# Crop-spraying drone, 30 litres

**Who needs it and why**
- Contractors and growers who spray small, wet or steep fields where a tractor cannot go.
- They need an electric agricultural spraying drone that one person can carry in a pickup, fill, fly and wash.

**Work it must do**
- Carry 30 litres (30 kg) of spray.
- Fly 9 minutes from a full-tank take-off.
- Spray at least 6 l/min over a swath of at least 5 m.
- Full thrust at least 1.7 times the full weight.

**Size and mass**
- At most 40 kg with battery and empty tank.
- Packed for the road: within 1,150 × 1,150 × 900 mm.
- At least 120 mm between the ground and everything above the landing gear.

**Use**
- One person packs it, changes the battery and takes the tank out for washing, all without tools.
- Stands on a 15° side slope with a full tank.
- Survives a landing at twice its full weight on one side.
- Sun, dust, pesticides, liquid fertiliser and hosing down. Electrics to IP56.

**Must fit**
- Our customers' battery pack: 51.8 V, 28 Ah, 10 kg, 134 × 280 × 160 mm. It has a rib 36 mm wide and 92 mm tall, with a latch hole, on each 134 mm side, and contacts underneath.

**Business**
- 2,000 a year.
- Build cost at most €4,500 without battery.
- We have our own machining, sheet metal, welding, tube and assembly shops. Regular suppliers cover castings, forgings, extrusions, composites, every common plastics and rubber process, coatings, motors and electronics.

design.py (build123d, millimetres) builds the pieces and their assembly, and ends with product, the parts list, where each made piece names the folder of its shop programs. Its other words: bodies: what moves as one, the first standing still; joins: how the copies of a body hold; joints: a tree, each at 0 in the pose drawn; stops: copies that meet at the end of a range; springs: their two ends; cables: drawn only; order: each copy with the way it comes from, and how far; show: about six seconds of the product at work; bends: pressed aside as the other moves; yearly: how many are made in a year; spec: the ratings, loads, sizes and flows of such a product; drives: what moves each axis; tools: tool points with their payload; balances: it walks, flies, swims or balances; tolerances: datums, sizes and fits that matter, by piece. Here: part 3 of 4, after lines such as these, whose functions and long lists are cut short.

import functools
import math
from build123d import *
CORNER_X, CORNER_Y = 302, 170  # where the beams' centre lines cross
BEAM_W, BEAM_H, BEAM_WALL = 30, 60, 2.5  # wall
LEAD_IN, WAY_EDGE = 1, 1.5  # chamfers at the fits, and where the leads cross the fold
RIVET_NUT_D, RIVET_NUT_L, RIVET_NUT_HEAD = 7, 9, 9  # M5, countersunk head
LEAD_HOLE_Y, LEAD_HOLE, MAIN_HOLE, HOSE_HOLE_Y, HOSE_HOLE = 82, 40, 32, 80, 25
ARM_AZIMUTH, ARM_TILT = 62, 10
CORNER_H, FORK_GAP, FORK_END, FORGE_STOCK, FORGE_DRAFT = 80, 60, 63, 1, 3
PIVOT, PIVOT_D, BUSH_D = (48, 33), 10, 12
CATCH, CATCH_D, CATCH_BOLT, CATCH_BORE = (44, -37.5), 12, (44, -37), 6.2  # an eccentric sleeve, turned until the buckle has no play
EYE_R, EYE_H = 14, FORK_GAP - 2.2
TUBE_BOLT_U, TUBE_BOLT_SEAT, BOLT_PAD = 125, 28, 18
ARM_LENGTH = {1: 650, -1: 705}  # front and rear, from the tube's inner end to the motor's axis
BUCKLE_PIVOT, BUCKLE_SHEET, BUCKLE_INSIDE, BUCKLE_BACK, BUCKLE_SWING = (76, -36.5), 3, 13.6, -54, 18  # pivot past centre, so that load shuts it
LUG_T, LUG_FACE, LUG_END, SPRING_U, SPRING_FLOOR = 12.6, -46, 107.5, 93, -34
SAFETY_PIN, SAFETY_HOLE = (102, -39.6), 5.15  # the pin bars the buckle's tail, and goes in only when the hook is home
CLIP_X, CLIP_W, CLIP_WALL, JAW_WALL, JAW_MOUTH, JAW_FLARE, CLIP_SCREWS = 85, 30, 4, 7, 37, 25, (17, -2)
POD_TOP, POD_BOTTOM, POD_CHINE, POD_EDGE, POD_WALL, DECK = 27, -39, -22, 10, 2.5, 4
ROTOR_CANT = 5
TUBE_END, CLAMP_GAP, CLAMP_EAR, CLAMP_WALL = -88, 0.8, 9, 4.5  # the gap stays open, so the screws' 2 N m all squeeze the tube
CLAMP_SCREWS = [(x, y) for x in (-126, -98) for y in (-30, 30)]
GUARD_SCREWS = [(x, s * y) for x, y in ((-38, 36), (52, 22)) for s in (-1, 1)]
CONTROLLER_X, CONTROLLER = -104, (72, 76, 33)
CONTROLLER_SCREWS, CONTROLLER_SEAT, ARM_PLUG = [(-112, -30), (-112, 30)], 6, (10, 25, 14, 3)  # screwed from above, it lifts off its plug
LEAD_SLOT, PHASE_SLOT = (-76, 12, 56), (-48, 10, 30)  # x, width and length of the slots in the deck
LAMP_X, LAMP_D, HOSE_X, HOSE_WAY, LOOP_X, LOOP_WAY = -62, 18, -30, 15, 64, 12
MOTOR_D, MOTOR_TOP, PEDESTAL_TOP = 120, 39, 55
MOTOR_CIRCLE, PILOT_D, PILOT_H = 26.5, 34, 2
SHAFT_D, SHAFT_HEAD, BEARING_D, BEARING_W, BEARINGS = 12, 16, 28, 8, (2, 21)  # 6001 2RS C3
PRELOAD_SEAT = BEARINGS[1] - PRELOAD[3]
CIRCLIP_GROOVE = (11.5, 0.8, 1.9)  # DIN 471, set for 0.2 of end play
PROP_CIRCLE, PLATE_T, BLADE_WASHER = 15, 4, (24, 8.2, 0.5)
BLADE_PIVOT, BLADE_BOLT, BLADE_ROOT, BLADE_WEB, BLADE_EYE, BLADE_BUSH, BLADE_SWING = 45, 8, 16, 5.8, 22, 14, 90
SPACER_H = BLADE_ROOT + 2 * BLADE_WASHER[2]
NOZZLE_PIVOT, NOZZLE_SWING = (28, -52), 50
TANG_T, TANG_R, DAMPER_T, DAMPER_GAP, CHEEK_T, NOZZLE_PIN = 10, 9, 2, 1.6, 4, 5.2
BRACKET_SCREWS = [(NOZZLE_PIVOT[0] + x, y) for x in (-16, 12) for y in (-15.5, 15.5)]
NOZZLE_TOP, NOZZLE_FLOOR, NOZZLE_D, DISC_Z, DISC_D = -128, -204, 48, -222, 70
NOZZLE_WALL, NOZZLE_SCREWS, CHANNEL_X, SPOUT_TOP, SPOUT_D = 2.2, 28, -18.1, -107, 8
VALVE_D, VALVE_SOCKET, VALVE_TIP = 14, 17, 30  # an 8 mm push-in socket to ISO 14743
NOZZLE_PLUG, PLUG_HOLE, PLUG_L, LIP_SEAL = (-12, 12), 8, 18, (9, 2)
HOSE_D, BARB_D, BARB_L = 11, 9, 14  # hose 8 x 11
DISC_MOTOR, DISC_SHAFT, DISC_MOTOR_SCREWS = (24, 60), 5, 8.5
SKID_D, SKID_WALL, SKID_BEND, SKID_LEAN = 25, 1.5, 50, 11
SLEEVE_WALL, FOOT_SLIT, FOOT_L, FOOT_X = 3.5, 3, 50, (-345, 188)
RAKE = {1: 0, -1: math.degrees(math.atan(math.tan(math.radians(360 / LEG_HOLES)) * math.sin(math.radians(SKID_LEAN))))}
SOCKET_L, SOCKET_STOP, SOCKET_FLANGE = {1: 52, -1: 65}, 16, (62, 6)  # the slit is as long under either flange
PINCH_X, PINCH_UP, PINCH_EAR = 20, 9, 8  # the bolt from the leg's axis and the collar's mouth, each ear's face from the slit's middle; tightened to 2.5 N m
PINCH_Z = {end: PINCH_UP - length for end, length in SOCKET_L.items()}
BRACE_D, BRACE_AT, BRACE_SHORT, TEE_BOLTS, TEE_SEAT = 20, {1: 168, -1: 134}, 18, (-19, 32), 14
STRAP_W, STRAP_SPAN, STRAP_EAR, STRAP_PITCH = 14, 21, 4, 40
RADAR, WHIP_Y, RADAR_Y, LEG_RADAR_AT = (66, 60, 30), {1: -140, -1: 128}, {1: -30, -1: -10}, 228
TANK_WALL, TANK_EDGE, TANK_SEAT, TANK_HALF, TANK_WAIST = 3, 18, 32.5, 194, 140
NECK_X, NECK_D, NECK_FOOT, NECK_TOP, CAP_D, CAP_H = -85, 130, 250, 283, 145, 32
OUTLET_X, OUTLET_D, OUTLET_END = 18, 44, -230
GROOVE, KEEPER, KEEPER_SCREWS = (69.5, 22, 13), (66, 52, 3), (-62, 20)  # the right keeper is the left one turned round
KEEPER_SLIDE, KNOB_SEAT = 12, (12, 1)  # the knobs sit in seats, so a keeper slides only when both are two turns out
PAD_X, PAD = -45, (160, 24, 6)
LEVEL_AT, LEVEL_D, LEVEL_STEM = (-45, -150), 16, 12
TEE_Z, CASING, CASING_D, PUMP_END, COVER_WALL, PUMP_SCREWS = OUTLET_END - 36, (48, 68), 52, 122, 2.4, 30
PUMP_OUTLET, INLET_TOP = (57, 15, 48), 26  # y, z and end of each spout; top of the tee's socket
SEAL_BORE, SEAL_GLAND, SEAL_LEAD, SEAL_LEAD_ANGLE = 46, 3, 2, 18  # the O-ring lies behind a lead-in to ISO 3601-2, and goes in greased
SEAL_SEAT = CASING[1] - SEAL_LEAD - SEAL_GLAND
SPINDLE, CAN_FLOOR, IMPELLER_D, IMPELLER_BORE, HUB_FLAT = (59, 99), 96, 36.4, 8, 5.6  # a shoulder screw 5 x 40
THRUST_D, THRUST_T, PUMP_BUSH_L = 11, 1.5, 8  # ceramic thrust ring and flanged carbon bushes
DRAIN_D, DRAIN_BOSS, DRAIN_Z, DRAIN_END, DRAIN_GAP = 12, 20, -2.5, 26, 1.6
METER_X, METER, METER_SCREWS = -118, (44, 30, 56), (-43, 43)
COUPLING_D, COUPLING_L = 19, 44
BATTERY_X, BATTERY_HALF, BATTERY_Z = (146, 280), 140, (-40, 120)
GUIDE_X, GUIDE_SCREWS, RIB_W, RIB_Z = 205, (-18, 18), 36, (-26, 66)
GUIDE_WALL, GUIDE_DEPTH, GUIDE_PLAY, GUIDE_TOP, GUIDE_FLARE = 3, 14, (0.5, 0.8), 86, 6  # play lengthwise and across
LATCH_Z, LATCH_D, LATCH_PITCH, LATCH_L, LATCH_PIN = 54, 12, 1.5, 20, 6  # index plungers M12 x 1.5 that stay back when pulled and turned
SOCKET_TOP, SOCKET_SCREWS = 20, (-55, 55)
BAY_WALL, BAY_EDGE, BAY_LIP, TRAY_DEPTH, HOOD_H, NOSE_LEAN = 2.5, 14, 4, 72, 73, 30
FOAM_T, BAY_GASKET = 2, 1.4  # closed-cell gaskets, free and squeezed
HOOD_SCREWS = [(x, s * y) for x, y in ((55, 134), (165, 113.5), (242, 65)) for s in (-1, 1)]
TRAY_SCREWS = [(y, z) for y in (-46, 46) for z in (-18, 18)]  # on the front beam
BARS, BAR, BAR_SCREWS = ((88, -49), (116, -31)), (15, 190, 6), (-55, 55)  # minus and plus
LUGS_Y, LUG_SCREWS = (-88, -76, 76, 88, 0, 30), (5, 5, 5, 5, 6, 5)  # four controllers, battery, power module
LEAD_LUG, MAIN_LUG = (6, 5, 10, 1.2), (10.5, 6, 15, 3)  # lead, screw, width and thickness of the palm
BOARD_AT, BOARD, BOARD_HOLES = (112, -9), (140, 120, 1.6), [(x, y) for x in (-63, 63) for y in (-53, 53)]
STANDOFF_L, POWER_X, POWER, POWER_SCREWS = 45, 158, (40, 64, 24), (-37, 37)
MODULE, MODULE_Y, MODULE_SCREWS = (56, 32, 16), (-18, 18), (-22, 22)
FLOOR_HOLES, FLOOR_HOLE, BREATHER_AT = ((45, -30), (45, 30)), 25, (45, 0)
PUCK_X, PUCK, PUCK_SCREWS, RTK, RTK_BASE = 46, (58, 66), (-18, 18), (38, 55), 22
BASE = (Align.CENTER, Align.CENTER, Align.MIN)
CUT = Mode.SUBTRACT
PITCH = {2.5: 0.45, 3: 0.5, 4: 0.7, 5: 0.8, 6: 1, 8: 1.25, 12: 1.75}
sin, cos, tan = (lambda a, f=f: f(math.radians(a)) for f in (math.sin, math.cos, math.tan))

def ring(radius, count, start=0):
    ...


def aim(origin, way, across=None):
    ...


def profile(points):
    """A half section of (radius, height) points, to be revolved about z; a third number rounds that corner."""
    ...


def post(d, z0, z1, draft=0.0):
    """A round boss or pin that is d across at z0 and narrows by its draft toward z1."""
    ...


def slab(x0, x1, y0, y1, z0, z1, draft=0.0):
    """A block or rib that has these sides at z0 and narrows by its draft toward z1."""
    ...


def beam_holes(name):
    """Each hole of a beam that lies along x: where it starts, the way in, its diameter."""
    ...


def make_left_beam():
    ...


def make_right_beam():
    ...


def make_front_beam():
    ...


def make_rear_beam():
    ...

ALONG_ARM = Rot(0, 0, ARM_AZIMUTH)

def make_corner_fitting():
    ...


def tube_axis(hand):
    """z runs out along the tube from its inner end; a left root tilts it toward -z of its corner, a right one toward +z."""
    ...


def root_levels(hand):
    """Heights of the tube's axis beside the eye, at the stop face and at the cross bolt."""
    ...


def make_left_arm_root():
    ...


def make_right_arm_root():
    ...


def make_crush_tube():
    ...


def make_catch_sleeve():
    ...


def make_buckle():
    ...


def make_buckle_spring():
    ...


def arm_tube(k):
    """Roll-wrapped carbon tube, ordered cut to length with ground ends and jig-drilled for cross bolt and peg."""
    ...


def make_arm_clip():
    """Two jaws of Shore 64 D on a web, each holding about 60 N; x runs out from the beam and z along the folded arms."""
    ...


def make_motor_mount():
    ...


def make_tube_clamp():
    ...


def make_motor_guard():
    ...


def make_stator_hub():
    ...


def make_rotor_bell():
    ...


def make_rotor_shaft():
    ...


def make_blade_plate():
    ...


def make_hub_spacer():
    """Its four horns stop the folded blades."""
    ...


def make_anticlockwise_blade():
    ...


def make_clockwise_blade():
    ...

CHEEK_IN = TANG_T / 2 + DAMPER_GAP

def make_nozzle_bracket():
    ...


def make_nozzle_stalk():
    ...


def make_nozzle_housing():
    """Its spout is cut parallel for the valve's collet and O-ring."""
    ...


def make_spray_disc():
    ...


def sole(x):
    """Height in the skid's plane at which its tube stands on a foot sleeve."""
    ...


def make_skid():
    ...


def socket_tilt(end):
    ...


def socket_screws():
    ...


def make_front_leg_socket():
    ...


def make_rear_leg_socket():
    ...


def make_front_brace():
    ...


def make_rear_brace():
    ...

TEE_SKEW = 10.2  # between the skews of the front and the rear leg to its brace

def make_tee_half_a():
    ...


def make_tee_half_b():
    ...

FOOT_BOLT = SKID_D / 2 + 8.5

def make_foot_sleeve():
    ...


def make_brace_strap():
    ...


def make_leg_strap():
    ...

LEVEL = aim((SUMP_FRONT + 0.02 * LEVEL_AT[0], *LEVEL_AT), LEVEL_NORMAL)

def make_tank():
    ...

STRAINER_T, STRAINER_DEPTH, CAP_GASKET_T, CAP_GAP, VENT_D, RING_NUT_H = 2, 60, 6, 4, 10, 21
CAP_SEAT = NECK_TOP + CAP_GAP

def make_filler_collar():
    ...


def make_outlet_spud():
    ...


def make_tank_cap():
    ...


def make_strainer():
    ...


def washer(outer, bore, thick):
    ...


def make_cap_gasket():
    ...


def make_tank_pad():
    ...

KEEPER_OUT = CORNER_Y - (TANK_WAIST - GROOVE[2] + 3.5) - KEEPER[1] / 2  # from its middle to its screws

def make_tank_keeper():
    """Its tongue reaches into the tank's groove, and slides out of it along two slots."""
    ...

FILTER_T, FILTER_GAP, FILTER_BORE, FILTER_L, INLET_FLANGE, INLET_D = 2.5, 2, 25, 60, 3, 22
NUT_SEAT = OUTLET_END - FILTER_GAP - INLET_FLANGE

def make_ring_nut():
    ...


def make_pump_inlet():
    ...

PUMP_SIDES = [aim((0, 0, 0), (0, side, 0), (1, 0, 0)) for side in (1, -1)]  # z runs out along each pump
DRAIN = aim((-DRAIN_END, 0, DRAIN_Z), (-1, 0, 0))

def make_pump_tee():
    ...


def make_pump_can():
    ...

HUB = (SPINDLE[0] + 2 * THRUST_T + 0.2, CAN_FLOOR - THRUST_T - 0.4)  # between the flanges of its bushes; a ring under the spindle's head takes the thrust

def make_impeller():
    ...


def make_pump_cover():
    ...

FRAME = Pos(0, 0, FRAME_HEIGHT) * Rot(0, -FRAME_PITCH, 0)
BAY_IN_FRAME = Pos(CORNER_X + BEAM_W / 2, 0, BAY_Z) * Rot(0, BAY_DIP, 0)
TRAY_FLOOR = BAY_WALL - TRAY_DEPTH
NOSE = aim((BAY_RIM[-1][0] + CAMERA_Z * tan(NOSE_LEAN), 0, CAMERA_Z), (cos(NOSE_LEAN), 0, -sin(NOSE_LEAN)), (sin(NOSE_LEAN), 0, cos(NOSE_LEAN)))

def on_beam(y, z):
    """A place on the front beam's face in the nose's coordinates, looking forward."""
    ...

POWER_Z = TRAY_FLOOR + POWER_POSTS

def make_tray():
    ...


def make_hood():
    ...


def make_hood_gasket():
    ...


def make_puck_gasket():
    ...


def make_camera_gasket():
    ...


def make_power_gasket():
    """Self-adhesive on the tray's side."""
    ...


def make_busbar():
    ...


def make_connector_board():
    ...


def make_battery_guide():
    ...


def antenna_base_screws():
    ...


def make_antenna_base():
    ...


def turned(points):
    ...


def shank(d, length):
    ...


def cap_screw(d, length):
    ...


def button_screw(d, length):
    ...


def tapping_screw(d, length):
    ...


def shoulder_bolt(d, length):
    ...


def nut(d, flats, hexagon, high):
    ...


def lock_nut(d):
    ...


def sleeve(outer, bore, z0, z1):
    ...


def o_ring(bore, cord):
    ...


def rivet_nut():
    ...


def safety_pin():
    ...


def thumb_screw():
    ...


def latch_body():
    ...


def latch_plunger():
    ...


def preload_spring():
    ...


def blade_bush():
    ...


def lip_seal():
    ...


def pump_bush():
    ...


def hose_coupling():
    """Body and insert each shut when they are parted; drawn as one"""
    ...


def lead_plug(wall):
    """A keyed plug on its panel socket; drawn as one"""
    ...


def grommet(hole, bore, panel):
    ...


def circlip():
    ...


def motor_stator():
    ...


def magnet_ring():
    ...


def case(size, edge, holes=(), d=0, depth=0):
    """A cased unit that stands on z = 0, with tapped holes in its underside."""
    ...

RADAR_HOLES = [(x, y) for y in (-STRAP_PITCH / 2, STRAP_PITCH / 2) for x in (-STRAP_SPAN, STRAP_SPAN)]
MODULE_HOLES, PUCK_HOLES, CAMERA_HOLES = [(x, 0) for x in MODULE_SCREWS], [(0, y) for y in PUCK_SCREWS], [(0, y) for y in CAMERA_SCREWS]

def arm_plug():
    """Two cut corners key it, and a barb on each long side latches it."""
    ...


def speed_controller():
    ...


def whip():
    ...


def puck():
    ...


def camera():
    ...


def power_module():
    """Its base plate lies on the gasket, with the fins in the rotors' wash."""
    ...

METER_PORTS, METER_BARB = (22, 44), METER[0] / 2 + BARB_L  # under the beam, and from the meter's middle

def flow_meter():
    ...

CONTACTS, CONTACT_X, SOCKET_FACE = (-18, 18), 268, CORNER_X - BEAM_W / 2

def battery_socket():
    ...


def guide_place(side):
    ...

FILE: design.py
def battery_rib():
    """In its guide's coordinates: a tapered foot, a groove for the guide's screws that ends in a ramp for the latch, and the latch's hole."""
    half, (low, high), face, root = RIB_W / 2, RIB_Z, GUIDE_WALL + GUIDE_PLAY[1], GUIDE_DEPTH + 2
    with BuildPart() as part:
        add(slab(-half, half, low, high, face, root))
        chamfer(part.edges().group_by(Axis.Z)[0].sort_by(Axis.X)[::3], LEAD_IN)
        for at, normal in (((half, low + 12, 0), (3, -1, 0)), ((-half, low + 12, 0), (-3, -1, 0)), ((0, low + 12, face), (0, -1, -4))):
            split(bisect_by=Plane(at, z_dir=normal), keep=Keep.BOTTOM)
        with BuildSketch(Plane.YZ):
            Polygon((low, face), (LATCH_Z - 10, face), (LATCH_Z - 26, face + LATCH_PIN), (low, face + LATCH_PIN), align=None)
        extrude(amount=6, both=True, mode=CUT)
        with BuildSketch(Plane.XY.offset(face)):
            with Locations((0, LATCH_Z)):
                SlotOverall(LATCH_PIN + 2, LATCH_PIN + 0.8)
        extrude(amount=LATCH_PIN + 1, mode=CUT)
    return part.part


def battery():
    (x0, x1), (z0, z1), middle = BATTERY_X, BATTERY_Z, sum(BATTERY_X) / 2
    with BuildPart() as part:
        add(slab(x0, x1, -BATTERY_HALF, BATTERY_HALF, z0, z1))
        fillet(part.edges(), 10)
        add(slab(SOCKET_FACE - 36, x1, -68, 68, z0, SOCKET_TOP + 0.5), mode=CUT)
        with Locations(*[(CONTACT_X, y, SOCKET_TOP - 9) for y in CONTACTS]):
            Box(18, 3, 20)
        with Locations((CONTACT_X, 0, SOCKET_TOP - 4)):  # the BMS's signal pins
            Box(12, 8, 10)
        for side in (-1, 1):
            add(guide_place(side) * battery_rib())
            add(slab(*sorted((middle + side * 12, middle + side * 44)), -55, 55, z1, z1 - 40, 8), mode=CUT)  # wells beside the handle
        add(slab(middle - 20, middle + 20, -48, 48, z1 - 40, z1 - 14), mode=CUT)  # and room for the fingers under it
    return part.part


def lug(wire, screw, wide, thick):
    with BuildPart() as part:
        with BuildSketch():
            Circle(wide / 2)
            Rectangle(13, wide - 2, align=(Align.MAX, Align.CENTER))
            Circle(screw / 2 + 0.15, mode=CUT)
        extrude(amount=thick)
        with Locations(aim((-11, 0, wire / 2 + 0.8), (-1, 0, 0))):
            Cylinder(wire / 2 + 0.8, 13, align=BASE)
    return part.part


def standoff():
    with BuildPart() as part:
        with BuildSketch():
            RegularPolygon(2.75, 6, major_radius=False)
        extrude(amount=STANDOFF_L)
        add(post(3, 0, -6))
        add(post(3, STANDOFF_L, STANDOFF_L - 8), mode=CUT)
    return part.part


def disc_motor():
    with BuildPart() as part:
        revolve(profile([(2.55, 0), (DISC_MOTOR[0] / 2, 0), (DISC_MOTOR[0] / 2, DISC_MOTOR[1]), (0, DISC_MOTOR[1]), (0, 40.2), (6.3, 40.2), (6.3, 7.8), (2.55, 7.8)]), Axis.Z)
        with Locations(*ring(DISC_MOTOR_SCREWS, 2, 90)):
            Cylinder(1.5, 6, align=BASE, mode=CUT)
    return part.part


DISC_DROP = DISC_Z - NOZZLE_FLOOR


def disc_rotor():
    """The disc's nut seats on the shaft's shoulder, so that it can't crush the hub"""
    with BuildPart() as part:
        revolve(profile([*shank(4, 7 - DISC_DROP)[:3], (2, DISC_DROP), (DISC_SHAFT / 2, DISC_DROP), (DISC_SHAFT / 2, 8), (6, 8), (6, 40), (0, 40)]), Axis.Z)
        add(slab(2, 4, -3, 3, DISC_DROP, DISC_DROP + 8), mode=CUT)
    return part.part


def pump_magnet():
    with BuildPart() as part:
        revolve(profile([(6.28, 76), (10.8, 76), (10.8, 93), (6.11, 93)]), Axis.Z)
        add(slab(HUB_FLAT + 0.04, 7, -4, 4, 76, 93, -0.6))
    return part.part


def pump_stator():
    end = PUMP_END - COVER_WALL - 2  # its terminals meet the plug
    return turned([(13.4, 74), (23.9, 74), (23.25, 117), (4, 117), (4, end), (0, end), (0, 114.5), (13.4, 114.5)])


def drain_plug():
    with BuildPart() as part:
        revolve(profile([*shank(DRAIN_D, 12), (DRAIN_BOSS / 2, 0), (DRAIN_BOSS / 2, 3), (0, 3)]), Axis.Z)
        add(slab(-9, 9, -2, 2, 3, 14, 3))
    return part.part


def drip_valve():
    """Pushed on the nozzle's spout, it keeps the tank from siphoning out when the pump stands."""
    r, body = SPOUT_D / 2, VALVE_TIP - BARB_L
    return turned([(r + 0.5, -VALVE_SOCKET), (VALVE_D / 2, -VALVE_SOCKET), (VALVE_D / 2, body), (BARB_D / 2, body), (BARB_D / 2, VALVE_TIP), (3, VALVE_TIP), (3, 0), (r - 0.04, 0), (r - 0.04, 1 - VALVE_SOCKET)])


def hose_clamp():
    r = HOSE_D / 2
    with BuildPart() as part:
        with BuildSketch(Plane.XY.offset(-10)):
            Circle(r + 0.8)
            with Locations((r + 1.5, 0)):
                Rectangle(3, 5)
            Circle(r + 0.1, mode=CUT)
        extrude(amount=7)
    return part.part


def filter_washer():
    """A thimble on a sealing washer; the gauze in its windows is left out"""
    r = FILTER_BORE / 2
    with BuildPart() as part:
        add(sleeve(OUTLET_D - 4, FILTER_BORE - 1, 0, FILTER_T))
        revolve(profile([(r - 0.5, FILTER_T), (r + 1, FILTER_T), (r - 1, FILTER_L), (0, FILTER_L), (0, FILTER_L - 1.5), (r - 2.4, FILTER_L - 1.5)]), Axis.Z)
        with PolarLocations(0, 4):
            add(slab(0, 2 * r, -6, 6, FILTER_T + 1, FILTER_L - 3), mode=CUT)
    return part.part


# ---------------------------------------------------------------- where everything sits

ARMS = [(1, 1), (1, -1), (-1, 1), (-1, -1)]  # end and side: front left, front right, rear left, rear right
ARM_NAMES, SIDES, SIDE_NAMES = ["front left", "front right", "rear left", "rear right"], (1, -1), ["left", "right"]
ROTOR_ANGLES = (170, 5, 134, 21)
UP, DOWN, OVER = (0, 0, 1), (0, 0, -1), Rot(180, 0, 0)


def spot(place, *point):
    return (place * Pos(*point)).position


def way(place, *direction):
    return (spot(place, *direction) - place.position).normalized()


def pod_place(tube, end, side):
    out = way(tube, *UP)
    around = Vector(UP).cross(out).normalized()
    return aim(spot(tube, 0, 0, ARM_LENGTH[end]), out.cross(around) * cos(ROTOR_CANT) + around * (end * side * sin(ROTOR_CANT)), out)


def socket_place(skid, end):
    down, up = way(skid, end * sin(RAKE[end]), -cos(RAKE[end]), 0), way(FRAME, *UP)
    return aim(spot(skid, end * CORNER_X, 0, 0), -down, up - down * up.dot(down))


def tee_place(socket, end, side):
    up = way(socket, *UP)
    square = (Vector(0, -side, 0) - up * up.dot(Vector(0, -side, 0))).normalized()
    return aim(spot(socket, 0, 0, -BRACE_AT[end]), square.cross(up), square * cos(TEE_SKEW) + up * sin(TEE_SKEW))


def against(centre, along, toward, d):
    """A flat back that a tube lies on: y along the tube, z toward it."""
    along = Vector(along)
    toward = (Vector(toward) - along * along.dot(Vector(toward))).normalized()
    return aim(centre - toward * d / 2, toward, along.cross(toward))


BEAMS = {"left": FRAME * Pos(0, CORNER_Y), "right": FRAME * Pos(0, -CORNER_Y), "front": FRAME * Pos(CORNER_X, 0) * Rot(0, 0, 90), "rear": FRAME * Pos(-CORNER_X, 0) * Rot(0, 0, 90)}
CORNERS = [FRAME * Pos(end * CORNER_X, side * CORNER_Y) * Rot(90 - 90 * side, 0, 0) * Rot(0, 90 - 90 * end, 0) for end, side in ARMS]
HINGES = [corner * ALONG_ARM for corner in CORNERS]
TUBES = [hinge * tube_axis(side) for hinge, (end, side) in zip(HINGES, ARMS)]
PODS = [pod_place(tube, *arm) for tube, arm in zip(TUBES, ARMS)]
MOTORS = [pod * Pos(0, 0, POD_TOP) for pod in PODS]
ROTORS = [motor * Rot(0, 0, angle) for motor, angle in zip(MOTORS, ROTOR_ANGLES)]
HUB_TOP = PEDESTAL_TOP + 2 * PLATE_T + SPACER_H
BLADES = [rotor * Rot(0, 0, turn) * Pos(BLADE_PIVOT, 0, (PEDESTAL_TOP + HUB_TOP) / 2) for rotor in ROTORS for turn in (0, 180)]
NOZZLES = [pod * Pos(NOZZLE_PIVOT[0], 0, NOZZLE_PIVOT[1]) * Rot(0, NOZZLE_SWING, 0) for pod in PODS[2:]]
SKIDS = [FRAME * Pos(0, side * CORNER_Y, -CORNER_H / 2) * Rot(90 + side * SKID_LEAN, 0, 0) for side in SIDES]
SOCKETS = [socket_place(SKIDS[side < 0], end) for end, side in ARMS]
TEES = [tee_place(socket, *arm) for socket, arm in zip(SOCKETS, ARMS)]
BRACES = {end: aim((spot(a, TEE_BOLTS[1], 0, 0) + spot(b, TEE_BOLTS[1], 0, 0)) / 2, (0, 1, 0), way(a, *UP)) for end, a, b in ((1, *TEES[:2]), (-1, *TEES[2:]))}
FEET = [skid * aim((x, sole(x), 0), (1, sole(1) - sole(0), 0), (0, 0, -1)) for skid in SKIDS for x in FOOT_X]
WHIPS = [against(spot(BRACES[end], 0, 0, WHIP_Y[end]), (0, 1, 0), UP, BRACE_D) for end in (1, -1)]
RADARS = [against(spot(BRACES[1], 0, 0, RADAR_Y[1]), (0, 1, 0), UP, BRACE_D), against(spot(BRACES[-1], 0, 0, RADAR_Y[-1]), (0, 1, 0), (1, 0, 0), BRACE_D),
          against(spot(SOCKETS[1], 0, 0, -LEG_RADAR_AT), way(SOCKETS[1], *UP), (-1, 0, 0), SKID_D)]  # ground, rear, front
STRAPS = [*WHIPS, *(radar * Pos(0, y) for radar in RADARS for y in (-STRAP_PITCH / 2, STRAP_PITCH / 2))]
CLIPS = [FRAME * Pos(CLIP_X, side * (CORNER_Y + BEAM_W / 2)) * Rot(0, -ARM_TILT, 0) * aim((0, 0, 0), (side, 0, 0), (0, side, 0)) for side in SIDES]
GUIDES = [FRAME * guide_place(side) for side in SIDES]
LATCHES = [guide * aim((0, LATCH_Z, GUIDE_WALL - LATCH_L), DOWN) for guide in GUIDES]
KEEPERS = [FRAME * Pos(0, side * (CORNER_Y - KEEPER_OUT), -BEAM_H / 2 - KEEPER[2]) * Rot(0, 0, 90 - 90 * side) for side in SIDES]
FILLER, OUTLET, TEE = FRAME * Pos(NECK_X, 0), FRAME * Pos(OUTLET_X, 0, NUT_SEAT), FRAME * Pos(OUTLET_X, 0, TEE_Z)
PUMPS = [TEE * side for side in PUMP_SIDES]
METER_PLACE = FRAME * aim((METER_X, -CORNER_Y, -BEAM_H / 2), DOWN, (0, 1, 0))
BAY = FRAME * BAY_IN_FRAME
HOOD, BOARD_PLACE = BAY * Pos(0, 0, BAY_GASKET), BAY * Pos(BOARD_AT[0], 0, BOARD_AT[1])
MODULES = [BOARD_PLACE * Pos(0, y, BOARD[2]) for y in MODULE_Y]
LUGS = [[BAY * Pos(x, y, z + BAR[2]) * Rot(0, 0, 180 * (y == LUGS_Y[-1])) for y in LUGS_Y] for x, z in BARS]
LEAD_LUGS, MAIN_LUGS = [place for bar in LUGS for place in (*bar[:4], bar[5])], [bar[4] for bar in LUGS]
MASTS = [FRAME * Pos(CORNER_X, side * CORNER_Y, CORNER_H / 2) * Rot(0, 0, 90 * side) for side in SIDES]
BEAM_HOLES = [(name, place * aim(at, -Vector(inward)), d) for name, place in BEAMS.items() for at, inward, d in beam_holes(name)]
PINCH_SEAT, BUCKLE_SEAT = PINCH_EAR + 0.2, BUCKLE_INSIDE / 2 + BUCKLE_SHEET + 0.2  # the buckle's nut seats on its bolt's shoulder
PIN_SEAT = BUCKLE_INSIDE / 2 + BUCKLE_SHEET + 0.05
CAMERA_PLACE, PUCK_PLACE = BAY * NOSE * Pos(0, 0, BAY_GASKET), HOOD * Pos(PUCK_X, 0, HOOD_H + BAY_GASKET)
BARBS = [*(TEE * aim((PUMP_OUTLET[2], side * PUMP_OUTLET[0], PUMP_OUTLET[1]), (1, 0, 0), UP) for side in SIDES),
         *(METER_PLACE * aim((0, y, z), (0, y, 0), (1, 0, 0)) for z in METER_PORTS for y in (METER_BARB + COUPLING_L, -METER_BARB)),
         *(nozzle * aim((CHANNEL_X, 0, SPOUT_TOP + VALVE_TIP), UP, (-1, 0, 0)) for nozzle in NOZZLES)]


def each(places, spots, z, facing=UP):
    """A copy at each of these spots on each of these places, at height z."""
    return [place * aim((x, y, z), facing) for place in places for x, y in spots]


def through_hinges(at, half, sign, levels=(0, 0, 0, 0)):
    """Heads above (sign 1) or nuts below (sign -1), whichever way up the corner lies."""
    return [hinge * aim((*at, level + sign * end * side * half), (0, 0, sign * end * side)) for hinge, level, (end, side) in zip(HINGES, levels, ARMS)]


BOLT_LEVELS = [root_levels(side)[2] for end, side in ARMS]

CENTRE = [(0, 0)]
AT = {
    "Left beam": [BEAMS["left"]], "Right beam": [BEAMS["right"]], "Front beam": [BEAMS["front"]], "Rear beam": [BEAMS["rear"]],
    "Corner fitting": CORNERS,
    "Beam screw, thread lock": [place for name, place, d in BEAM_HOLES if d == 5.5],
    "Rivet nut": [place for name, place, d in BEAM_HOLES if d == RIVET_NUT_D],
    "Hose grommet": [place for name, place, d in BEAM_HOLES if (name, d) == ("rear", HOSE_HOLE)],
    "Catch sleeve": [hinge * Pos(*CATCH) for hinge in HINGES], "Catch bolt": through_hinges(CATCH_BOLT, CORNER_H / 2, 1), "Catch nut": through_hinges(CATCH_BOLT, CORNER_H / 2, -1),
    "Hinge bolt": through_hinges(PIVOT, CORNER_H / 2, 1), "Hinge nut": through_hinges(PIVOT, CORNER_H / 2, -1),
    "Hinge bush": [hinge * aim((*PIVOT, up * EYE_H / 2), (0, 0, up)) for hinge in HINGES for up in (1, -1)],
    "Left arm root": HINGES[::2], "Right arm root": HINGES[1::2],
    "Front arm tube": [TUBES[0]], "Right front arm tube": [TUBES[1]], "Rear arm tube": [TUBES[2]], "Right rear arm tube": [TUBES[3]],
    "Crush tube": through_hinges((TUBE_BOLT_U, 0), 0, 1, BOLT_LEVELS),
    "Tube washer": [place for pair in zip(*(through_hinges((TUBE_BOLT_U, 0), TUBE_BOLT_SEAT, sign, BOLT_LEVELS) for sign in (1, -1))) for place in pair],
    "Tube bolt": through_hinges((TUBE_BOLT_U, 0), TUBE_BOLT_SEAT + 1, 1, BOLT_LEVELS), "Tube nut": through_hinges((TUBE_BOLT_U, 0), TUBE_BOLT_SEAT + 1, -1, BOLT_LEVELS),
    "Buckle": HINGES, "Buckle spring": [hinge * aim((SPRING_U, SPRING_FLOOR, 0), (0, -1, 0)) for hinge in HINGES],
    "Buckle bolt": through_hinges(BUCKLE_PIVOT, BUCKLE_SEAT, 1), "Buckle nut": through_hinges(BUCKLE_PIVOT, BUCKLE_SEAT, -1),
    "Safety pin": [hinge * aim((*SAFETY_PIN, end * side * PIN_SEAT), (0, 0, end * side), (0, -1, 0)) for hinge, (end, side) in zip(HINGES, ARMS)],
    "Arm clip": CLIPS, "Clip screw, nylon patch": [clip * aim((CLIP_WALL, y, 0), (1, 0, 0)) for clip in CLIPS for y in CLIP_SCREWS],
    "Motor mount": PODS, "Tube clamp": PODS, "Motor guard": PODS,
    "Clamp screw, thread lock": each(PODS, CLAMP_SCREWS, -CLAMP_GAP - CLAMP_EAR, DOWN), "Guard screw, thread lock": each(PODS, GUARD_SCREWS, -3, DOWN),
    "Speed controller": each(PODS, [(CONTROLLER_X, 0)], POD_TOP), "Controller screw, thread lock": each(PODS, CONTROLLER_SCREWS, POD_TOP + CONTROLLER_SEAT),
    "Arm plug": each(PODS, [(LEAD_SLOT[0], 0)], POD_TOP), "Position lamp": each(PODS, [(LAMP_X, 0)], POD_BOTTOM, DOWN),
    "Stator hub": MOTORS, "Motor stator": MOTORS, "Motor screw, thread lock": each(MOTORS, ring(MOTOR_CIRCLE, 4, 45), -DECK, DOWN),
    "Bearing outer ring": [motor * Pos(0, 0, z) for motor in MOTORS for z in BEARINGS], "Bearing inner ring": [motor * Pos(0, 0, z) for motor in MOTORS for z in BEARINGS],
    "Bearing spacer": each(MOTORS, CENTRE, BEARINGS[0] + BEARING_W), "Preload spring": each(MOTORS, CENTRE, PRELOAD_SEAT),
    "Rotor bell": ROTORS, "Magnet ring": ROTORS, "Rotor shaft": ROTORS, "Shaft circlip": each(ROTORS, CENTRE, CIRCLIP_GROOVE[1] + 0.05),
    "Blade plate": [rotor * Pos(0, 0, z) for rotor in ROTORS for z in (PEDESTAL_TOP, HUB_TOP - PLATE_T)], "Hub spacer": each(ROTORS, CENTRE, PEDESTAL_TOP + PLATE_T),
    "Propeller screw, thread lock": each(ROTORS, ring(PROP_CIRCLE, 4, 45), HUB_TOP),
    "Clockwise propeller blade": BLADES[:2] + BLADES[6:], "Anticlockwise propeller blade": BLADES[2:6], "Blade bush": BLADES,
    "Blade washer": [blade * aim((0, 0, up * BLADE_ROOT / 2), (0, 0, up)) for blade in BLADES for up in (-1, 1)],
    "Blade wave washer": each(BLADES, CENTRE, PLATE_T + SPACER_H / 2),  # keeps the nut off the bolt's shoulder, so that the nut sets the blade's friction
    "Blade bolt": each(BLADES, CENTRE, PLATE_T + SPACER_H / 2 + 0.5), "Blade nut": each(BLADES, CENTRE, -PLATE_T - SPACER_H / 2, DOWN),
    "Nozzle bracket": PODS[2:], "Bracket screw": each(PODS[2:], BRACKET_SCREWS, NOZZLE_PIVOT[1] + TANG_R, DOWN),
    "Nozzle damper": [nozzle * aim((0, s * (TANG_T + DAMPER_GAP - DAMPER_T) / 2, 0), (0, s, 0)) for nozzle in NOZZLES for s in (-1, 1)],
    "Nozzle bolt": [nozzle * aim((0, CHEEK_IN + CHEEK_T, 0), (0, 1, 0)) for nozzle in NOZZLES], "Nozzle nut": [nozzle * aim((0, -CHEEK_IN - CHEEK_T, 0), (0, -1, 0)) for nozzle in NOZZLES],
    "Nozzle stalk": NOZZLES, "Nozzle housing": NOZZLES, "Housing screw": each(NOZZLES, ring(NOZZLE_SCREWS, 3), NOZZLE_TOP + 3),
    "Disc motor": each(NOZZLES, CENTRE, NOZZLE_FLOOR), "Disc motor rotor": each(NOZZLES, CENTRE, NOZZLE_FLOOR), "Shaft seal": each(NOZZLES, CENTRE, NOZZLE_FLOOR),
    "Disc motor screw, thread lock": each(NOZZLES, ring(DISC_MOTOR_SCREWS, 2, 90), NOZZLE_FLOOR - 3, DOWN), "Spray disc": NOZZLES, "Disc nut": each(NOZZLES, CENTRE, DISC_Z, DOWN),
    "Nozzle plug": each(NOZZLES, [NOZZLE_PLUG], NOZZLE_TOP + 3), "Drip valve": each(NOZZLES, [(CHANNEL_X, 0)], SPOUT_TOP), "Hose end": BARBS, "Hose clamp": BARBS,
    "Skid": SKIDS, "Front leg socket": SOCKETS[:2], "Rear leg socket": SOCKETS[2:],
    "Leg screw, thread lock": each([socket * Rot(0, socket_tilt(end), 0) for socket, (end, side) in zip(SOCKETS, ARMS)], socket_screws(), -SOCKET_FLANGE[1], DOWN),
    "Pinch bolt": [socket * aim((PINCH_X, PINCH_SEAT, PINCH_Z[end]), (0, 1, 0)) for socket, (end, side) in zip(SOCKETS, ARMS)],
    "Pinch nut": [socket * aim((PINCH_X, -PINCH_SEAT, PINCH_Z[end]), (0, -1, 0)) for socket, (end, side) in zip(SOCKETS, ARMS)],
    "Front brace": [BRACES[1]], "Rear brace": [BRACES[-1]], "Tee half A": TEES, "Tee half B": TEES,
    "Tee screw": each(TEES, [(TEE_BOLTS[0], 0)], 4.5), "Brace bolt": each(TEES, [(TEE_BOLTS[1], 0)], TEE_SEAT),
    "Tee nut": [tee * aim((x, 0, -z), DOWN) for tee in TEES for x, z in zip(TEE_BOLTS, (4.5, TEE_SEAT))],
    "Foot sleeve": FEET, "Foot screw": [foot * aim((SLEEVE_WALL + FOOT_SLIT / 2, FOOT_BOLT, 0), (1, 0, 0)) for foot in FEET], "Foot nut": [foot * aim((-SLEEVE_WALL - FOOT_SLIT / 2, FOOT_BOLT, 0), (-1, 0, 0)) for foot in FEET],
    "Brace strap": STRAPS[:6], "Leg strap": STRAPS[6:], "Strap screw, nylon patch": each(STRAPS, ring(STRAP_SPAN, 2), STRAP_EAR + 0.5),
    "Radio antenna": [place * OVER for place in WHIPS], "Radar": [place * OVER for place in RADARS],
    "Tank": [FRAME], "Tank pad": each([FRAME], [(PAD_X, side * CORNER_Y) for side in SIDES], BEAM_H / 2), "Tank keeper": KEEPERS,
    "Keeper knob": each(KEEPERS, [(x, KEEPER_OUT) for x in KEEPER_SCREWS], KNOB_SEAT[1], DOWN),
    "Strainer": each([FILLER], CENTRE, NECK_TOP - STRAINER_T), "Cap gasket": each([FILLER], CENTRE, NECK_TOP + (CAP_GAP - CAP_GASKET_T) / 2), "Tank cap": each([FILLER], CENTRE, CAP_SEAT), "Vent valve": each([FILLER], CENTRE, CAP_SEAT + 3),
    "Filler collar": each([FILLER], CENTRE, NECK_TOP), "Outlet spud": [FRAME * Pos(OUTLET_X, 0, OUTLET_END) * OVER],
    "Level grommet": [FRAME * LEVEL], "Level switch": each([FRAME * LEVEL], CENTRE, 1.5), "Filter washer": each([OUTLET], CENTRE, INLET_FLANGE + (FILTER_GAP - FILTER_T) / 2), "Pump inlet": [OUTLET], "Ring nut": [OUTLET * OVER], "Pump tee": [TEE],
    "Pump can": PUMPS, "Pump seal": each(PUMPS, CENTRE, SEAL_SEAT + SEAL_GLAND / 2), "Pump spindle, thread lock": each(PUMPS, CENTRE, SPINDLE[0], DOWN), "Impeller": PUMPS, "Pump magnet": PUMPS, "Pump stator": PUMPS, "Pump cover": PUMPS,
    "Pump bush": [pump * aim((0, 0, z), facing) for pump in PUMPS for z, facing in zip(HUB, (DOWN, UP))], "Thrust ring": each(PUMPS, CENTRE, SPINDLE[0]), "Pump plug": each(PUMPS, CENTRE, PUMP_END),
    "Pump screw": each(PUMPS, ring(PUMP_SCREWS, 4), CASING[1] + 6), "Drain gasket": each([TEE * DRAIN], CENTRE, DRAIN_GAP / 2 - 1), "Drain plug": each([TEE * DRAIN], CENTRE, DRAIN_GAP),
    "Hose coupling": [METER_PLACE * aim((0, METER_BARB, z), (0, 1, 0)) for z in METER_PORTS],
    "Flow meter": [METER_PLACE], "Meter screw, nylon patch": each([METER_PLACE], [(0, y) for y in METER_SCREWS], 4),
    "Battery": [FRAME], "Battery guide": GUIDES, "Guide screw, thread lock": each(GUIDES, [(0, y) for y in GUIDE_SCREWS], GUIDE_WALL), "Battery latch": LATCHES, "Latch plunger": LATCHES,
    "Battery socket": [FRAME], "Socket screw, thread lock": [FRAME * aim((SOCKET_FACE - 4, y, 0), (-1, 0, 0)) for y in SOCKET_SCREWS],
    "Tray": [BAY], "Tray screw, nylon patch": each([BAY * on_beam(y, z) for y, z in TRAY_SCREWS], CENTRE, BAY_WALL),
    "Lead grommet": each([BAY * on_beam(side * LEAD_HOLE_Y, 0) for side in SIDES], CENTRE, BAY_WALL), "Main grommet": each([BAY * on_beam(0, 0)], CENTRE, BAY_WALL),
    "Floor grommet": each([BAY], FLOOR_HOLES, TRAY_FLOOR), "Breather": each([BAY], [BREATHER_AT], -TRAY_DEPTH, DOWN),
    "Busbar": [BAY * Pos(x, 0, z) for x, z in BARS], "Busbar screw": [BAY * Pos(x, y, z + BAR[2]) for x, z in BARS for y in BAR_SCREWS],
    "Lead lug": LEAD_LUGS, "Lug screw, thread lock": each(LEAD_LUGS, CENTRE, LEAD_LUG[3]),
    "Main lug": MAIN_LUGS, "Main lug washer": each(MAIN_LUGS, CENTRE, MAIN_LUG[3]), "Main lug screw, thread lock": each(MAIN_LUGS, CENTRE, MAIN_LUG[3] + 1.5),
    "Power gasket": each([BAY], [(POWER_X, 0)], TRAY_FLOOR),
    "Power module": each([BAY], [(POWER_X, 0)], POWER_Z), "Power screw": each([BAY], [(POWER_X, y) for y in POWER_SCREWS], POWER_Z + 2),
    "Board insert": each([BOARD_PLACE], BOARD_HOLES, -STANDOFF_L), "Board standoff": each([BOARD_PLACE], BOARD_HOLES, -STANDOFF_L),
    "Connector board": [BOARD_PLACE], "Board screw, nylon patch": each([BOARD_PLACE], BOARD_HOLES, BOARD[2]),
    "Flight controller": MODULES[:1], "Radio module": MODULES[1:], "Module screw, nylon patch": each(MODULES, MODULE_HOLES, -BOARD[2], DOWN),
    "Camera gasket": each([BAY * NOSE], CENTRE, (BAY_GASKET - FOAM_T) / 2), "Camera": [CAMERA_PLACE], "Camera screw, nylon patch": each([BAY * NOSE], CAMERA_HOLES, -BAY_WALL, DOWN),
    "Hood gasket": [BAY * Pos(0, 0, (BAY_GASKET - FOAM_T) / 2)], "Hood": [HOOD], "Hood screw": each([HOOD], HOOD_SCREWS, BAY_WALL),
    "Puck gasket": each([PUCK_PLACE], CENTRE, -(BAY_GASKET + FOAM_T) / 2), "Compass puck": [PUCK_PLACE], "Puck screw, nylon patch": each([HOOD * Pos(PUCK_X, 0)], PUCK_HOLES, HOOD_H - BAY_WALL, DOWN),
    "Antenna base": MASTS, "Base screw, thread lock": each(MASTS, antenna_base_screws(), 3), "RTK antenna": each(MASTS, CENTRE, RTK_BASE), "Antenna nut, thread lock": each(MASTS, CENTRE, RTK_BASE - 3, DOWN),
}


def copies(name, piece):
    return [place * piece for place in AT[name]]


if __name__ == "__main__":
    assembly = Compound(children=[
        *copies("Left beam", make_left_beam()),  # Left beam
        *copies("Right beam", make_right_beam()),  # Right beam
        *copies("Front beam", make_front_beam()),  # Front beam
        *copies("Rear beam", make_rear_beam()),  # Rear beam
        *copies("Corner fitting", make_corner_fitting()),  # Corner fitting
        *copies("Beam screw, thread lock", button_screw(5, 10)),  # Beam screw, thread lock
        *copies("Rivet nut", rivet_nut()),  # Rivet nut
        *copies("Hose grommet", grommet(HOSE_HOLE, 21, BEAM_WALL)),  # Hose grommet
        *copies("Catch sleeve", make_catch_sleeve()),  # Catch sleeve
        *copies("Catch bolt", cap_screw(6, 90)),  # Catch bolt
        *copies("Catch nut", lock_nut(6)),  # Catch nut
        *copies("Hinge bolt", shoulder_bolt(10, 80)),  # Hinge bolt
        *copies("Hinge nut", lock_nut(8)),  # Hinge nut
        *copies("Hinge bush", turned([(5.02, 1), (9, 1), (9, 0), (6, 0), (6, -10.4), (5.8, -11), (5.02, -11)])),  # Hinge bush
        *copies("Left arm root", make_left_arm_root()),  # Left arm root
        *copies("Right arm root", make_right_arm_root()),  # Right arm root
        *copies("Front arm tube", arm_tube(0)),  # Front arm tube
        *copies("Right front arm tube", arm_tube(1)),  # Right front arm tube
        *copies("Rear arm tube", arm_tube(2)),  # Rear arm tube
        *copies("Right rear arm tube", arm_tube(3)),  # Right rear arm tube
        *copies("Crush tube", make_crush_tube()),  # Crush tube
        *copies("Tube washer", washer(10, 5.3, 1)),  # Tube washer
        *copies("Tube bolt", cap_screw(5, 70)),  # Tube bolt
        *copies("Tube nut", lock_nut(5)),  # Tube nut
        *copies("Buckle", make_buckle()),  # Buckle
        *copies("Buckle spring", make_buckle_spring()),  # Buckle spring
        *copies("Buckle bolt", shoulder_bolt(6, 20)),  # Buckle bolt
        *copies("Buckle nut", lock_nut(5)),  # Buckle nut
        *copies("Safety pin", safety_pin()),  # Safety pin
        *copies("Arm clip", make_arm_clip()),  # Arm clip
        *copies("Clip screw, nylon patch", button_screw(5, 12)),  # Clip screw, nylon patch
        *copies("Motor mount", make_motor_mount()),  # Motor mount
        *copies("Tube clamp", make_tube_clamp()),  # Tube clamp
        *copies("Motor guard", make_motor_guard()),  # Motor guard
        *copies("Clamp screw, thread lock", cap_screw(5, 20)),  # Clamp screw, thread lock
        *copies("Guard screw, thread lock", cap_screw(4, 12)),  # Guard screw, thread lock
        *copies("Speed controller", speed_controller()),  # Speed controller
        *copies("Controller screw, thread lock", cap_screw(5, 16)),  # Controller screw, thread lock
        *copies("Arm plug", arm_plug()),  # Arm plug
        *copies("Position lamp", turned([(0, -8), (8.4, -8), (LAMP_D / 2 - 0.05, -7), (LAMP_D / 2 - 0.05, 0), (11, 0), (10, 2), (0, 3)])),  # Position lamp
        *copies("Stator hub", make_stator_hub()),  # Stator hub
        *copies("Motor stator", motor_stator()),  # Motor stator
        *copies("Motor screw, thread lock", cap_screw(5, 16)),  # Motor screw, thread lock
        *copies("Bearing outer ring", sleeve(BEARING_D, 17.6, 0, BEARING_W)),  # Bearing outer ring
        *copies("Bearing inner ring", sleeve(17.1, SHAFT_D, 0, BEARING_W)),  # Bearing inner ring
        *copies("Bearing spacer", sleeve(16, SHAFT_D + 0.1, 0, BEARINGS[1] - BEARINGS[0] - BEARING_W)),  # Bearing spacer
        *copies("Preload spring", preload_spring()),  # Preload spring
        *copies("Rotor bell", make_rotor_bell()),  # Rotor bell
        *copies("Magnet ring", magnet_ring()),  # Magnet ring
        *copies("Rotor shaft", make_rotor_shaft()),  # Rotor shaft
        *copies("Shaft circlip", circlip()),  # Shaft circlip
        *copies("Blade plate", make_blade_plate()),  # Blade plate
        *copies("Hub spacer", make_hub_spacer()),  # Hub spacer
        *copies("Propeller screw, thread lock", cap_screw(4, 35)),  # Propeller screw, thread lock
        *copies("Clockwise propeller blade", make_clockwise_blade()),  # Clockwise propeller blade
        *copies("Anticlockwise propeller blade", make_anticlockwise_blade()),  # Anticlockwise propeller blade
        *copies("Blade bush", blade_bush()),  # Blade bush
        *copies("Blade washer", washer(*BLADE_WASHER)),  # Blade washer
        *copies("Blade wave washer", washer(16, 8.4, 0.5)),  # Blade wave washer
        *copies("Blade bolt", shoulder_bolt(8, 25)),  # Blade bolt
        *copies("Blade nut", lock_nut(6)),  # Blade nut
        *copies("Nozzle bracket", make_nozzle_bracket()),  # Nozzle bracket
        *copies("Bracket screw", tapping_screw(3.5, 13)),  # Bracket screw
        *copies("Nozzle damper", washer(15, 5.2, DAMPER_T)),  # Nozzle damper
        *copies("Nozzle bolt", cap_screw(5, 30)),  # Nozzle bolt
        *copies("Nozzle nut", lock_nut(5)),  # Nozzle nut
        *copies("Nozzle stalk", make_nozzle_stalk()),  # Nozzle stalk
        *copies("Nozzle housing", make_nozzle_housing()),  # Nozzle housing
        *copies("Housing screw", tapping_screw(2.9, 9.5)),  # Housing screw
        *copies("Disc motor", disc_motor()),  # Disc motor
        *copies("Disc motor rotor", disc_rotor()),  # Disc motor rotor
        *copies("Shaft seal", lip_seal()),  # Shaft seal
        *copies("Disc motor screw, thread lock", cap_screw(3, 8)),  # Disc motor screw, thread lock
        *copies("Spray disc", make_spray_disc()),  # Spray disc
        *copies("Disc nut", lock_nut(4)),  # Disc nut
        *copies("Nozzle plug", lead_plug(3)),  # Nozzle plug
        *copies("Drip valve", drip_valve()),  # Drip valve
        *copies("Hose end", sleeve(HOSE_D + 0.6, BARB_D - 0.4, 1 - BARB_L, 0)),  # Hose end
        *copies("Hose clamp", hose_clamp()),  # Hose clamp
        *copies("Skid", make_skid()),  # Skid
        *copies("Front leg socket", make_front_leg_socket()),  # Front leg socket
        *copies("Rear leg socket", make_rear_leg_socket()),  # Rear leg socket
        *copies("Leg screw, thread lock", cap_screw(5, 16)),  # Leg screw, thread lock
        *copies("Pinch bolt", cap_screw(5, 25)),  # Pinch bolt
        *copies("Pinch nut", lock_nut(5)),  # Pinch nut
        *copies("Front brace", make_front_brace()),  # Front brace
        *copies("Rear brace", make_rear_brace()),  # Rear brace
        *copies("Tee half A", make_tee_half_a()),  # Tee half A
        *copies("Tee half B", make_tee_half_b()),  # Tee half B
        *copies("Tee screw", cap_screw(4, 16)),  # Tee screw
        *copies("Brace bolt", cap_screw(4, 35)),  # Brace bolt
        *copies("Tee nut", lock_nut(4)),  # Tee nut
        *copies("Foot sleeve", make_foot_sleeve()),  # Foot sleeve
        *copies("Foot screw", cap_screw(4, 16)),  # Foot screw
        *copies("Foot nut", lock_nut(4)),  # Foot nut
        *copies("Brace strap", make_brace_strap()),  # Brace strap
        *copies("Leg strap", make_leg_strap()),  # Leg strap
        *copies("Strap screw, nylon patch", cap_screw(4, 12)),  # Strap screw, nylon patch
        *copies("Radio antenna", whip()),  # Radio antenna
        *copies("Radar", case((RADAR[1], RADAR[0], RADAR[2]), 7, RADAR_HOLES, 4, 9)),  # Radar
        *copies("Tank", make_tank()),  # Tank
        *copies("Filler collar", make_filler_collar()),  # Filler collar
        *copies("Outlet spud", make_outlet_spud()),  # Outlet spud
        *copies("Tank pad", make_tank_pad()),  # Tank pad
        *copies("Tank keeper", make_tank_keeper()),  # Tank keeper
        *copies("Keeper knob", thumb_screw()),  # Keeper knob
        *copies("Strainer", make_strainer()),  # Strainer
        *copies("Cap gasket", make_cap_gasket()),  # Cap gasket
        *copies("Tank cap", make_tank_cap()),  # Tank cap
        *copies("Vent valve", turned([(1.5, 3), (8, 2), (8, 0), (VENT_D / 2, 0), (VENT_D / 2, -3), (5.6, -3), (4.4, -6), (1.5, -6)])),  # Vent valve
        *copies("Level grommet", grommet(LEVEL_D, LEVEL_STEM - 0.6, TANK_WALL)),  # Level grommet
        *copies("Level switch", turned([(0, -22), (5, -22), (LEVEL_STEM / 2, -20), (LEVEL_STEM / 2, 0), (10, 0), (10, 8), (7, 9), (7, 24), (0, 24)])),  # Level switch
        *copies("Filter washer", filter_washer()),  # Filter washer
        *copies("Pump inlet", make_pump_inlet()),  # Pump inlet
        *copies("Ring nut", make_ring_nut()),  # Ring nut
        *copies("Pump tee", make_pump_tee()),  # Pump tee
        *copies("Pump can", make_pump_can()),  # Pump can
        *copies("Pump seal", o_ring(42, 2)),  # Pump seal
        *copies("Pump spindle, thread lock", shoulder_bolt(5, 40)),  # Pump spindle, thread lock
        *copies("Impeller", make_impeller()),  # Impeller
        *copies("Pump bush", pump_bush()),  # Pump bush
        *copies("Thrust ring", washer(THRUST_D, 5.05, THRUST_T)),  # Thrust ring
        *copies("Pump magnet", pump_magnet()),  # Pump magnet
        *copies("Pump stator", pump_stator()),  # Pump stator
        *copies("Pump cover", make_pump_cover()),  # Pump cover
        *copies("Pump screw", tapping_screw(3.5, 13)),  # Pump screw
        *copies("Pump plug", lead_plug(COVER_WALL)),  # Pump plug
        *copies("Drain gasket", washer(DRAIN_BOSS - 1, DRAIN_D, 2)),  # Drain gasket
        *copies("Drain plug", drain_plug()),  # Drain plug
        *copies("Flow meter", flow_meter()),  # Flow meter
        *copies("Hose coupling", hose_coupling()),  # Hose coupling
        *copies("Meter screw, nylon patch", button_screw(5, 12)),  # Meter screw, nylon patch
        *copies("Battery", battery()),  # Battery
        *copies("Battery guide", make_battery_guide()),  # Battery guide
        *copies("Guide screw, thread lock", button_screw(5, 12)),  # Guide screw, thread lock
        *copies("Battery latch", latch_body()),  # Battery latch
        *copies("Latch plunger", latch_plunger()),  # Latch plunger
        *copies("Battery socket", battery_socket()),  # Battery socket
        *copies("Socket screw, thread lock", button_screw(5, 12)),  # Socket screw, thread lock
        *copies("Tray", make_tray()),  # Tray
        *copies("Tray screw, nylon patch", button_screw(5, 12)),  # Tray screw, nylon patch
        *copies("Lead grommet", grommet(LEAD_HOLE, 34, BAY_WALL + BEAM_WALL)),  # Lead grommet
        *copies("Main grommet", grommet(MAIN_HOLE, 28, BAY_WALL + BEAM_WALL)),  # Main grommet
        *copies("Floor grommet", grommet(FLOOR_HOLE, 21, BAY_WALL)),  # Floor grommet
        *copies("Breather", turned([(0, 3), (7, 3), (8, 2), (8, 0), (VENT_D / 2, 0), (VENT_D / 2, -BAY_WALL), (5.6, -BAY_WALL), (4.4, -6), (0, -6)])),  # Breather
        *copies("Busbar", make_busbar()),  # Busbar
        *copies("Busbar screw", tapping_screw(4.2, 16)),  # Busbar screw
        *copies("Lead lug", lug(*LEAD_LUG)),  # Lead lug
        *copies("Main lug", lug(*MAIN_LUG)),  # Main lug
        *copies("Lug screw, thread lock", cap_screw(5, 8)),  # Lug screw, thread lock
        *copies("Main lug washer", washer(14, 6.4, 1.5)),  # Main lug washer
        *copies("Main lug screw, thread lock", cap_screw(6, 12)),  # Main lug screw, thread lock
        *copies("Power gasket", make_power_gasket()),  # Power gasket
        *copies("Power module", power_module()),  # Power module
        *copies("Power screw", tapping_screw(3.5, 9.5)),  # Power screw
        *copies("Board insert", sleeve(4, 3, -6, 0)),  # Board insert
        *copies("Board standoff", standoff()),  # Board standoff
        *copies("Connector board", make_connector_board()),  # Connector board
        *copies("Board screw, nylon patch", cap_screw(3, 8)),  # Board screw, nylon patch
        *copies("Flight controller", case(MODULE, 3, MODULE_HOLES, 3, 8)),  # Flight controller
        *copies("Radio module", case(MODULE, 3, MODULE_HOLES, 3, 8)),  # Radio module
        *copies("Module screw, nylon patch", cap_screw(3, 8)),  # Module screw, nylon patch
        *copies("Camera gasket", make_camera_gasket()),  # Camera gasket
        *copies("Camera", camera()),  # Camera
        *copies("Camera screw, nylon patch", cap_screw(3, 8)),  # Camera screw, nylon patch
        *copies("Hood gasket", make_hood_gasket()),  # Hood gasket
        *copies("Hood", make_hood()),  # Hood
        *copies("Hood screw", tapping_screw(3.5, 13)),  # Hood screw
        *copies("Puck gasket", make_puck_gasket()),  # Puck gasket
        *copies("Compass puck", puck()),  # Compass puck
        *copies("Puck screw, nylon patch", cap_screw(3, 8)),  # Puck screw, nylon patch
        *copies("Antenna base", make_antenna_base()),  # Antenna base
        *copies("Base screw, thread lock", cap_screw(5, 12)),  # Base screw, thread lock
        *copies("RTK antenna", turned([(0, -11), (6, -11), (6, 0), (RTK[0] / 2, 0), (RTK[0] / 2 - 0.5, RTK[1] - 3), (RTK[0] / 2 - 3, RTK[1]), (0, RTK[1])])),  # RTK antenna
        *copies("Antenna nut, thread lock", nut(12, 18, 6, 6)),  # Antenna nut, thread lock
    ])


def thread(d, z0, z1, male=False, pitch=None, at=(0, 0)):
    return {"male": male, "d": d, "pitch": pitch or PITCH[d], "from": [*at, z0], "to": [*at, z1]}


def threads(d, spots, depth):
    return [thread(d, 0, depth, at=at) for at in spots]


PIECES = {
    "Left beam": {"folder": "left_beam", "material": "aluminium 6061-T6", "finish": "black anodised"},
    "Right beam": {"folder": "right_beam", "material": "aluminium 6061-T6", "finish": "black anodised"},
    "Front beam": {"folder": "front_beam", "material": "aluminium 6061-T6", "finish": "black anodised"},
    "Rear beam": {"folder": "rear_beam", "material": "aluminium 6061-T6", "finish": "black anodised"},
    "Corner fitting": {"folder": "corner_fitting", "material": "aluminium 6061-T6", "finish": "black anodised"},

    "Beam screw, thread lock": {"bought": "ISO7380 M5x10", "finish": "stainless steel"},
    "Rivet nut": {"bought": "blind rivet nut M5, countersunk head 9, sheet 1.5-4", "material": "stainless steel", "finish": "stainless steel", "grams": 1.4, "threads": [thread(5, 0, -RIVET_NUT_L)]},
    "Hose grommet": {"bought": "EPDM lead-through grommet, hole 25, bore 21, wall 2.5", "material": "rubber EPDM", "finish": "black rubber", "grams": 1.5},
    "Catch sleeve": {"folder": "catch_sleeve", "material": "stainless steel 420", "finish": "stainless steel"},
    "Catch bolt": {"bought": "ISO4762 M6x90", "finish": "stainless steel"},
    "Catch nut": {"bought": "ISO7040 M6", "finish": "stainless steel"},
    "Hinge bolt": {"bought": "shoulder screw 10 x 80, M8, ISO 7379, 12.9, zinc flake", "material": "alloy steel 12.9", "finish": "zinc steel", "grams": 64, "threads": [thread(8, -80, -93, True)]},
    "Hinge nut": {"bought": "ISO7040 M8", "finish": "stainless steel"},
    "Hinge bush": {"bought": "flanged composite bush 10 x 12 x 12, flange 18", "material": "mild steel strip with sintered bronze and PTFE lining", "finish": "tin-plated steel", "grams": 4.2},
    "Left arm root": {"folder": "left_arm_root", "material": "aluminium 6061-T6", "finish": "black anodised"},
    "Right arm root": {"folder": "right_arm_root", "material": "aluminium 6061-T6", "finish": "black anodised"},
    "Front arm tube": {"bought": "carbon fibre tube 45 x 41 x 562, ends ground to h9, drilled left-hand", "material": "carbon fibre", "finish": "black plastic", "grams": 234},
    "Right front arm tube": {"bought": "carbon fibre tube 45 x 41 x 562, ends ground to h9, drilled right-hand", "material": "carbon fibre", "finish": "black plastic", "grams": 234},
    "Rear arm tube": {"bought": "carbon fibre tube 45 x 41 x 617, ends ground to h9, drilled left-hand", "material": "carbon fibre", "finish": "black plastic", "grams": 257},
    "Right rear arm tube": {"bought": "carbon fibre tube 45 x 41 x 617, ends ground to h9, drilled right-hand", "material": "carbon fibre", "finish": "black plastic", "grams": 257},
    "Crush tube": {"folder": "crush_tube", "material": "stainless steel 304", "finish": "stainless steel"},
    "Tube washer": {"bought": "ISO7089 M5", "finish": "stainless steel"},
    "Tube bolt": {"bought": "ISO4762 M5x70", "finish": "stainless steel"},
    "Tube nut": {"bought": "ISO7040 M5", "finish": "stainless steel"},
    "Buckle": {"folder": "buckle", "material": "stainless steel 304", "finish": "black paint"},
    "Buckle spring": {"folder": "buckle_spring", "material": "stainless steel 304", "finish": "stainless steel"},
    "Buckle bolt": {"bought": "shoulder screw 6 x 20, M5, ISO 7379", "material": "stainless steel", "finish": "stainless steel", "grams": 8, "threads": [thread(5, -20, -29.5, True)]},
    "Buckle nut": {"bought": "ISO7040 M5", "finish": "stainless steel"},
    "Safety pin": {"bought": "stainless ring pin with sprung ball, 5 x 20", "material": "stainless steel", "finish": "stainless steel", "grams": 6.4},
    "Arm clip": {"folder": "arm_clip", "material": "TPU", "finish": "black plastic"},
    "Clip screw, nylon patch": {"bought": "ISO7380 M5x12", "finish": "stainless steel"},
    "Motor mount": {"folder": "motor_mount", "material": "aluminium A380", "finish": "black paint"},
    "Tube clamp": {"folder": "tube_clamp", "material": "aluminium A380", "finish": "black paint"},
    "Motor guard": {"folder": "motor_guard", "material": "PA6-GF30", "finish": "black plastic"},
    "Clamp screw, thread lock": {"bought": "ISO4762 M5x20", "finish": "stainless steel"},
    "Guard screw, thread lock": {"bought": "ISO4762 M4x12", "finish": "stainless steel"},
    "Speed controller": {"bought": "potted FOC speed controller 14S 150 A, PWM and telemetry, fused, finned case", "material": "aluminium", "finish": "black anodised", "grams": 280},
    "Controller screw, thread lock": {"bought": "ISO4762 M5x16", "finish": "stainless steel"},
    "Arm plug": {"bought": "keyed latching power plug with signal pins, 60 V 70 A, 150 A for seconds", "material": "PA6-GF30 V0", "finish": "black plastic", "grams": 12},
    "Position lamp": {"bought": "LED position lamp 18 mm, 12 V 1 W", "material": "PC", "finish": "clear", "grams": 5},
    "Stator hub": {"folder": "stator_hub", "material": "aluminium A380", "finish": "aluminium"},
    "Motor stator": {"bought": "frameless brushless outrunner motor 11122, 95 KV, 14S, 2.4 kW, 7.9 N m, sensorless, epoxy-coated windings", "material": "copper on silicon steel", "finish": "copper", "grams": 620},
    "Motor screw, thread lock": {"bought": "ISO4762 M5x16", "finish": "stainless steel"},
    "Bearing outer ring": {"bought": "BEARING 6001", "finish": "steel"},
    "Bearing inner ring": {"bought": "BEARING 6001", "finish": "steel"},
    "Bearing spacer": {"bought": "ground spacer sleeve 12.1 x 16 x 11", "material": "steel", "finish": "steel", "grams": 7.4},
    "Preload spring": {"bought": "wave spring washer for bearing 6001, 27.6 x 23 x 0.3, 40 N", "material": "spring steel", "finish": "blackened steel", "grams": 0.43, "flexible": True},
    "Rotor bell": {"folder": "rotor_bell", "material": "aluminium A380", "finish": "black paint"},
    "Magnet ring": {"bought": "frameless brushless outrunner motor 11122, 95 KV, 14S, 2.4 kW, 7.9 N m, sensorless, epoxy-coated windings", "material": "steel and NdFeB", "finish": "black paint", "grams": 255},
    "Rotor shaft": {"folder": "rotor_shaft", "material": "stainless steel 420", "finish": "stainless steel"},
    "Shaft circlip": {"bought": "shaft circlip DIN 471 12 x 1, groove 11.5 x 1.1", "material": "spring steel", "finish": "blackened steel", "grams": 0.5, "flexible": True},
    "Blade plate": {"folder": "blade_plate", "material": "aluminium 6061-T6", "finish": "black anodised"},
    "Hub spacer": {"folder": "hub_spacer", "material": "aluminium A380", "finish": "black paint"},
    "Propeller screw, thread lock": {"bought": "ISO4762 M4x35", "finish": "stainless steel"},
    "Clockwise propeller blade": {"folder": "clockwise_blade", "material": "PPS-GF40", "finish": "#2b2d30 plastic"},
    "Anticlockwise propeller blade": {"folder": "anticlockwise_blade", "material": "PPS-GF40", "finish": "#2b2d30 plastic"},
    "Blade bush": {"bought": "solid bronze plain bush 8 x 14 x 16, diameters to ISO 4379", "material": "phosphor bronze", "finish": "bronze", "grams": 14.5},
    "Blade washer": {"bought": "PTFE washer 8.2 x 24 x 0.5", "material": "PTFE", "finish": "white plastic", "grams": 0.45},
    "Blade wave washer": {"bought": "DIN137 M8", "finish": "stainless steel"},
    "Blade bolt": {"bought": "shoulder screw 8 x 25, M6, ISO 7379, 12.9, zinc flake", "material": "alloy steel 12.9", "finish": "zinc steel", "grams": 17, "threads": [thread(6, -25, -36, True)]},
    "Blade nut": {"bought": "ISO7040 M6", "finish": "stainless steel"},
    "Nozzle bracket": {"folder": "nozzle_bracket", "material": "PA6-GF30", "finish": "black plastic"},
    "Bracket screw": {"bought": "TAPPING 3.5x13", "finish": "stainless steel"},
    "Nozzle damper": {"bought": "polyurethane washer 5.2 x 15 x 2, 90 Shore A", "material": "polyurethane rubber, 90 Shore A", "finish": "black rubber", "grams": 0.4},
    "Nozzle bolt": {"bought": "ISO4762 M5x30", "finish": "stainless steel"},
    "Nozzle nut": {"bought": "ISO7040 M5", "finish": "stainless steel"},
    "Nozzle stalk": {"folder": "nozzle_stalk", "material": "PA6-GF30", "finish": "black plastic"},
    "Nozzle housing": {"folder": "nozzle_housing", "material": "PP-GF30", "finish": "black plastic"},
    "Housing screw": {"bought": "TAPPING 2.9x9.5", "finish": "stainless steel"},
    "Disc motor": {"bought": "sealed brushless motor 24 x 60 with CAN driver, 24 V 35 W, 8000 rpm", "material": "aluminium and steel", "finish": "black anodised", "grams": 85, "threads": threads(3, ring(DISC_MOTOR_SCREWS, 2, 90), 6)},
    "Disc motor rotor": {"bought": "sealed brushless motor 24 x 60 with CAN driver, 24 V 35 W, 8000 rpm", "material": "stainless steel", "finish": "stainless steel", "grams": 28, "threads": [thread(4, DISC_DROP, DISC_DROP - 7, True)]},
    "Shaft seal": {"bought": "springless rotary lip seal 5 x 9 x 2, greased", "material": "rubber FKM", "finish": "black rubber", "grams": 0.2},
    "Disc motor screw, thread lock": {"bought": "ISO4762 M3x8", "finish": "stainless steel"},
    "Spray disc": {"folder": "spray_disc", "material": "acetal (POM)", "finish": "black plastic"},
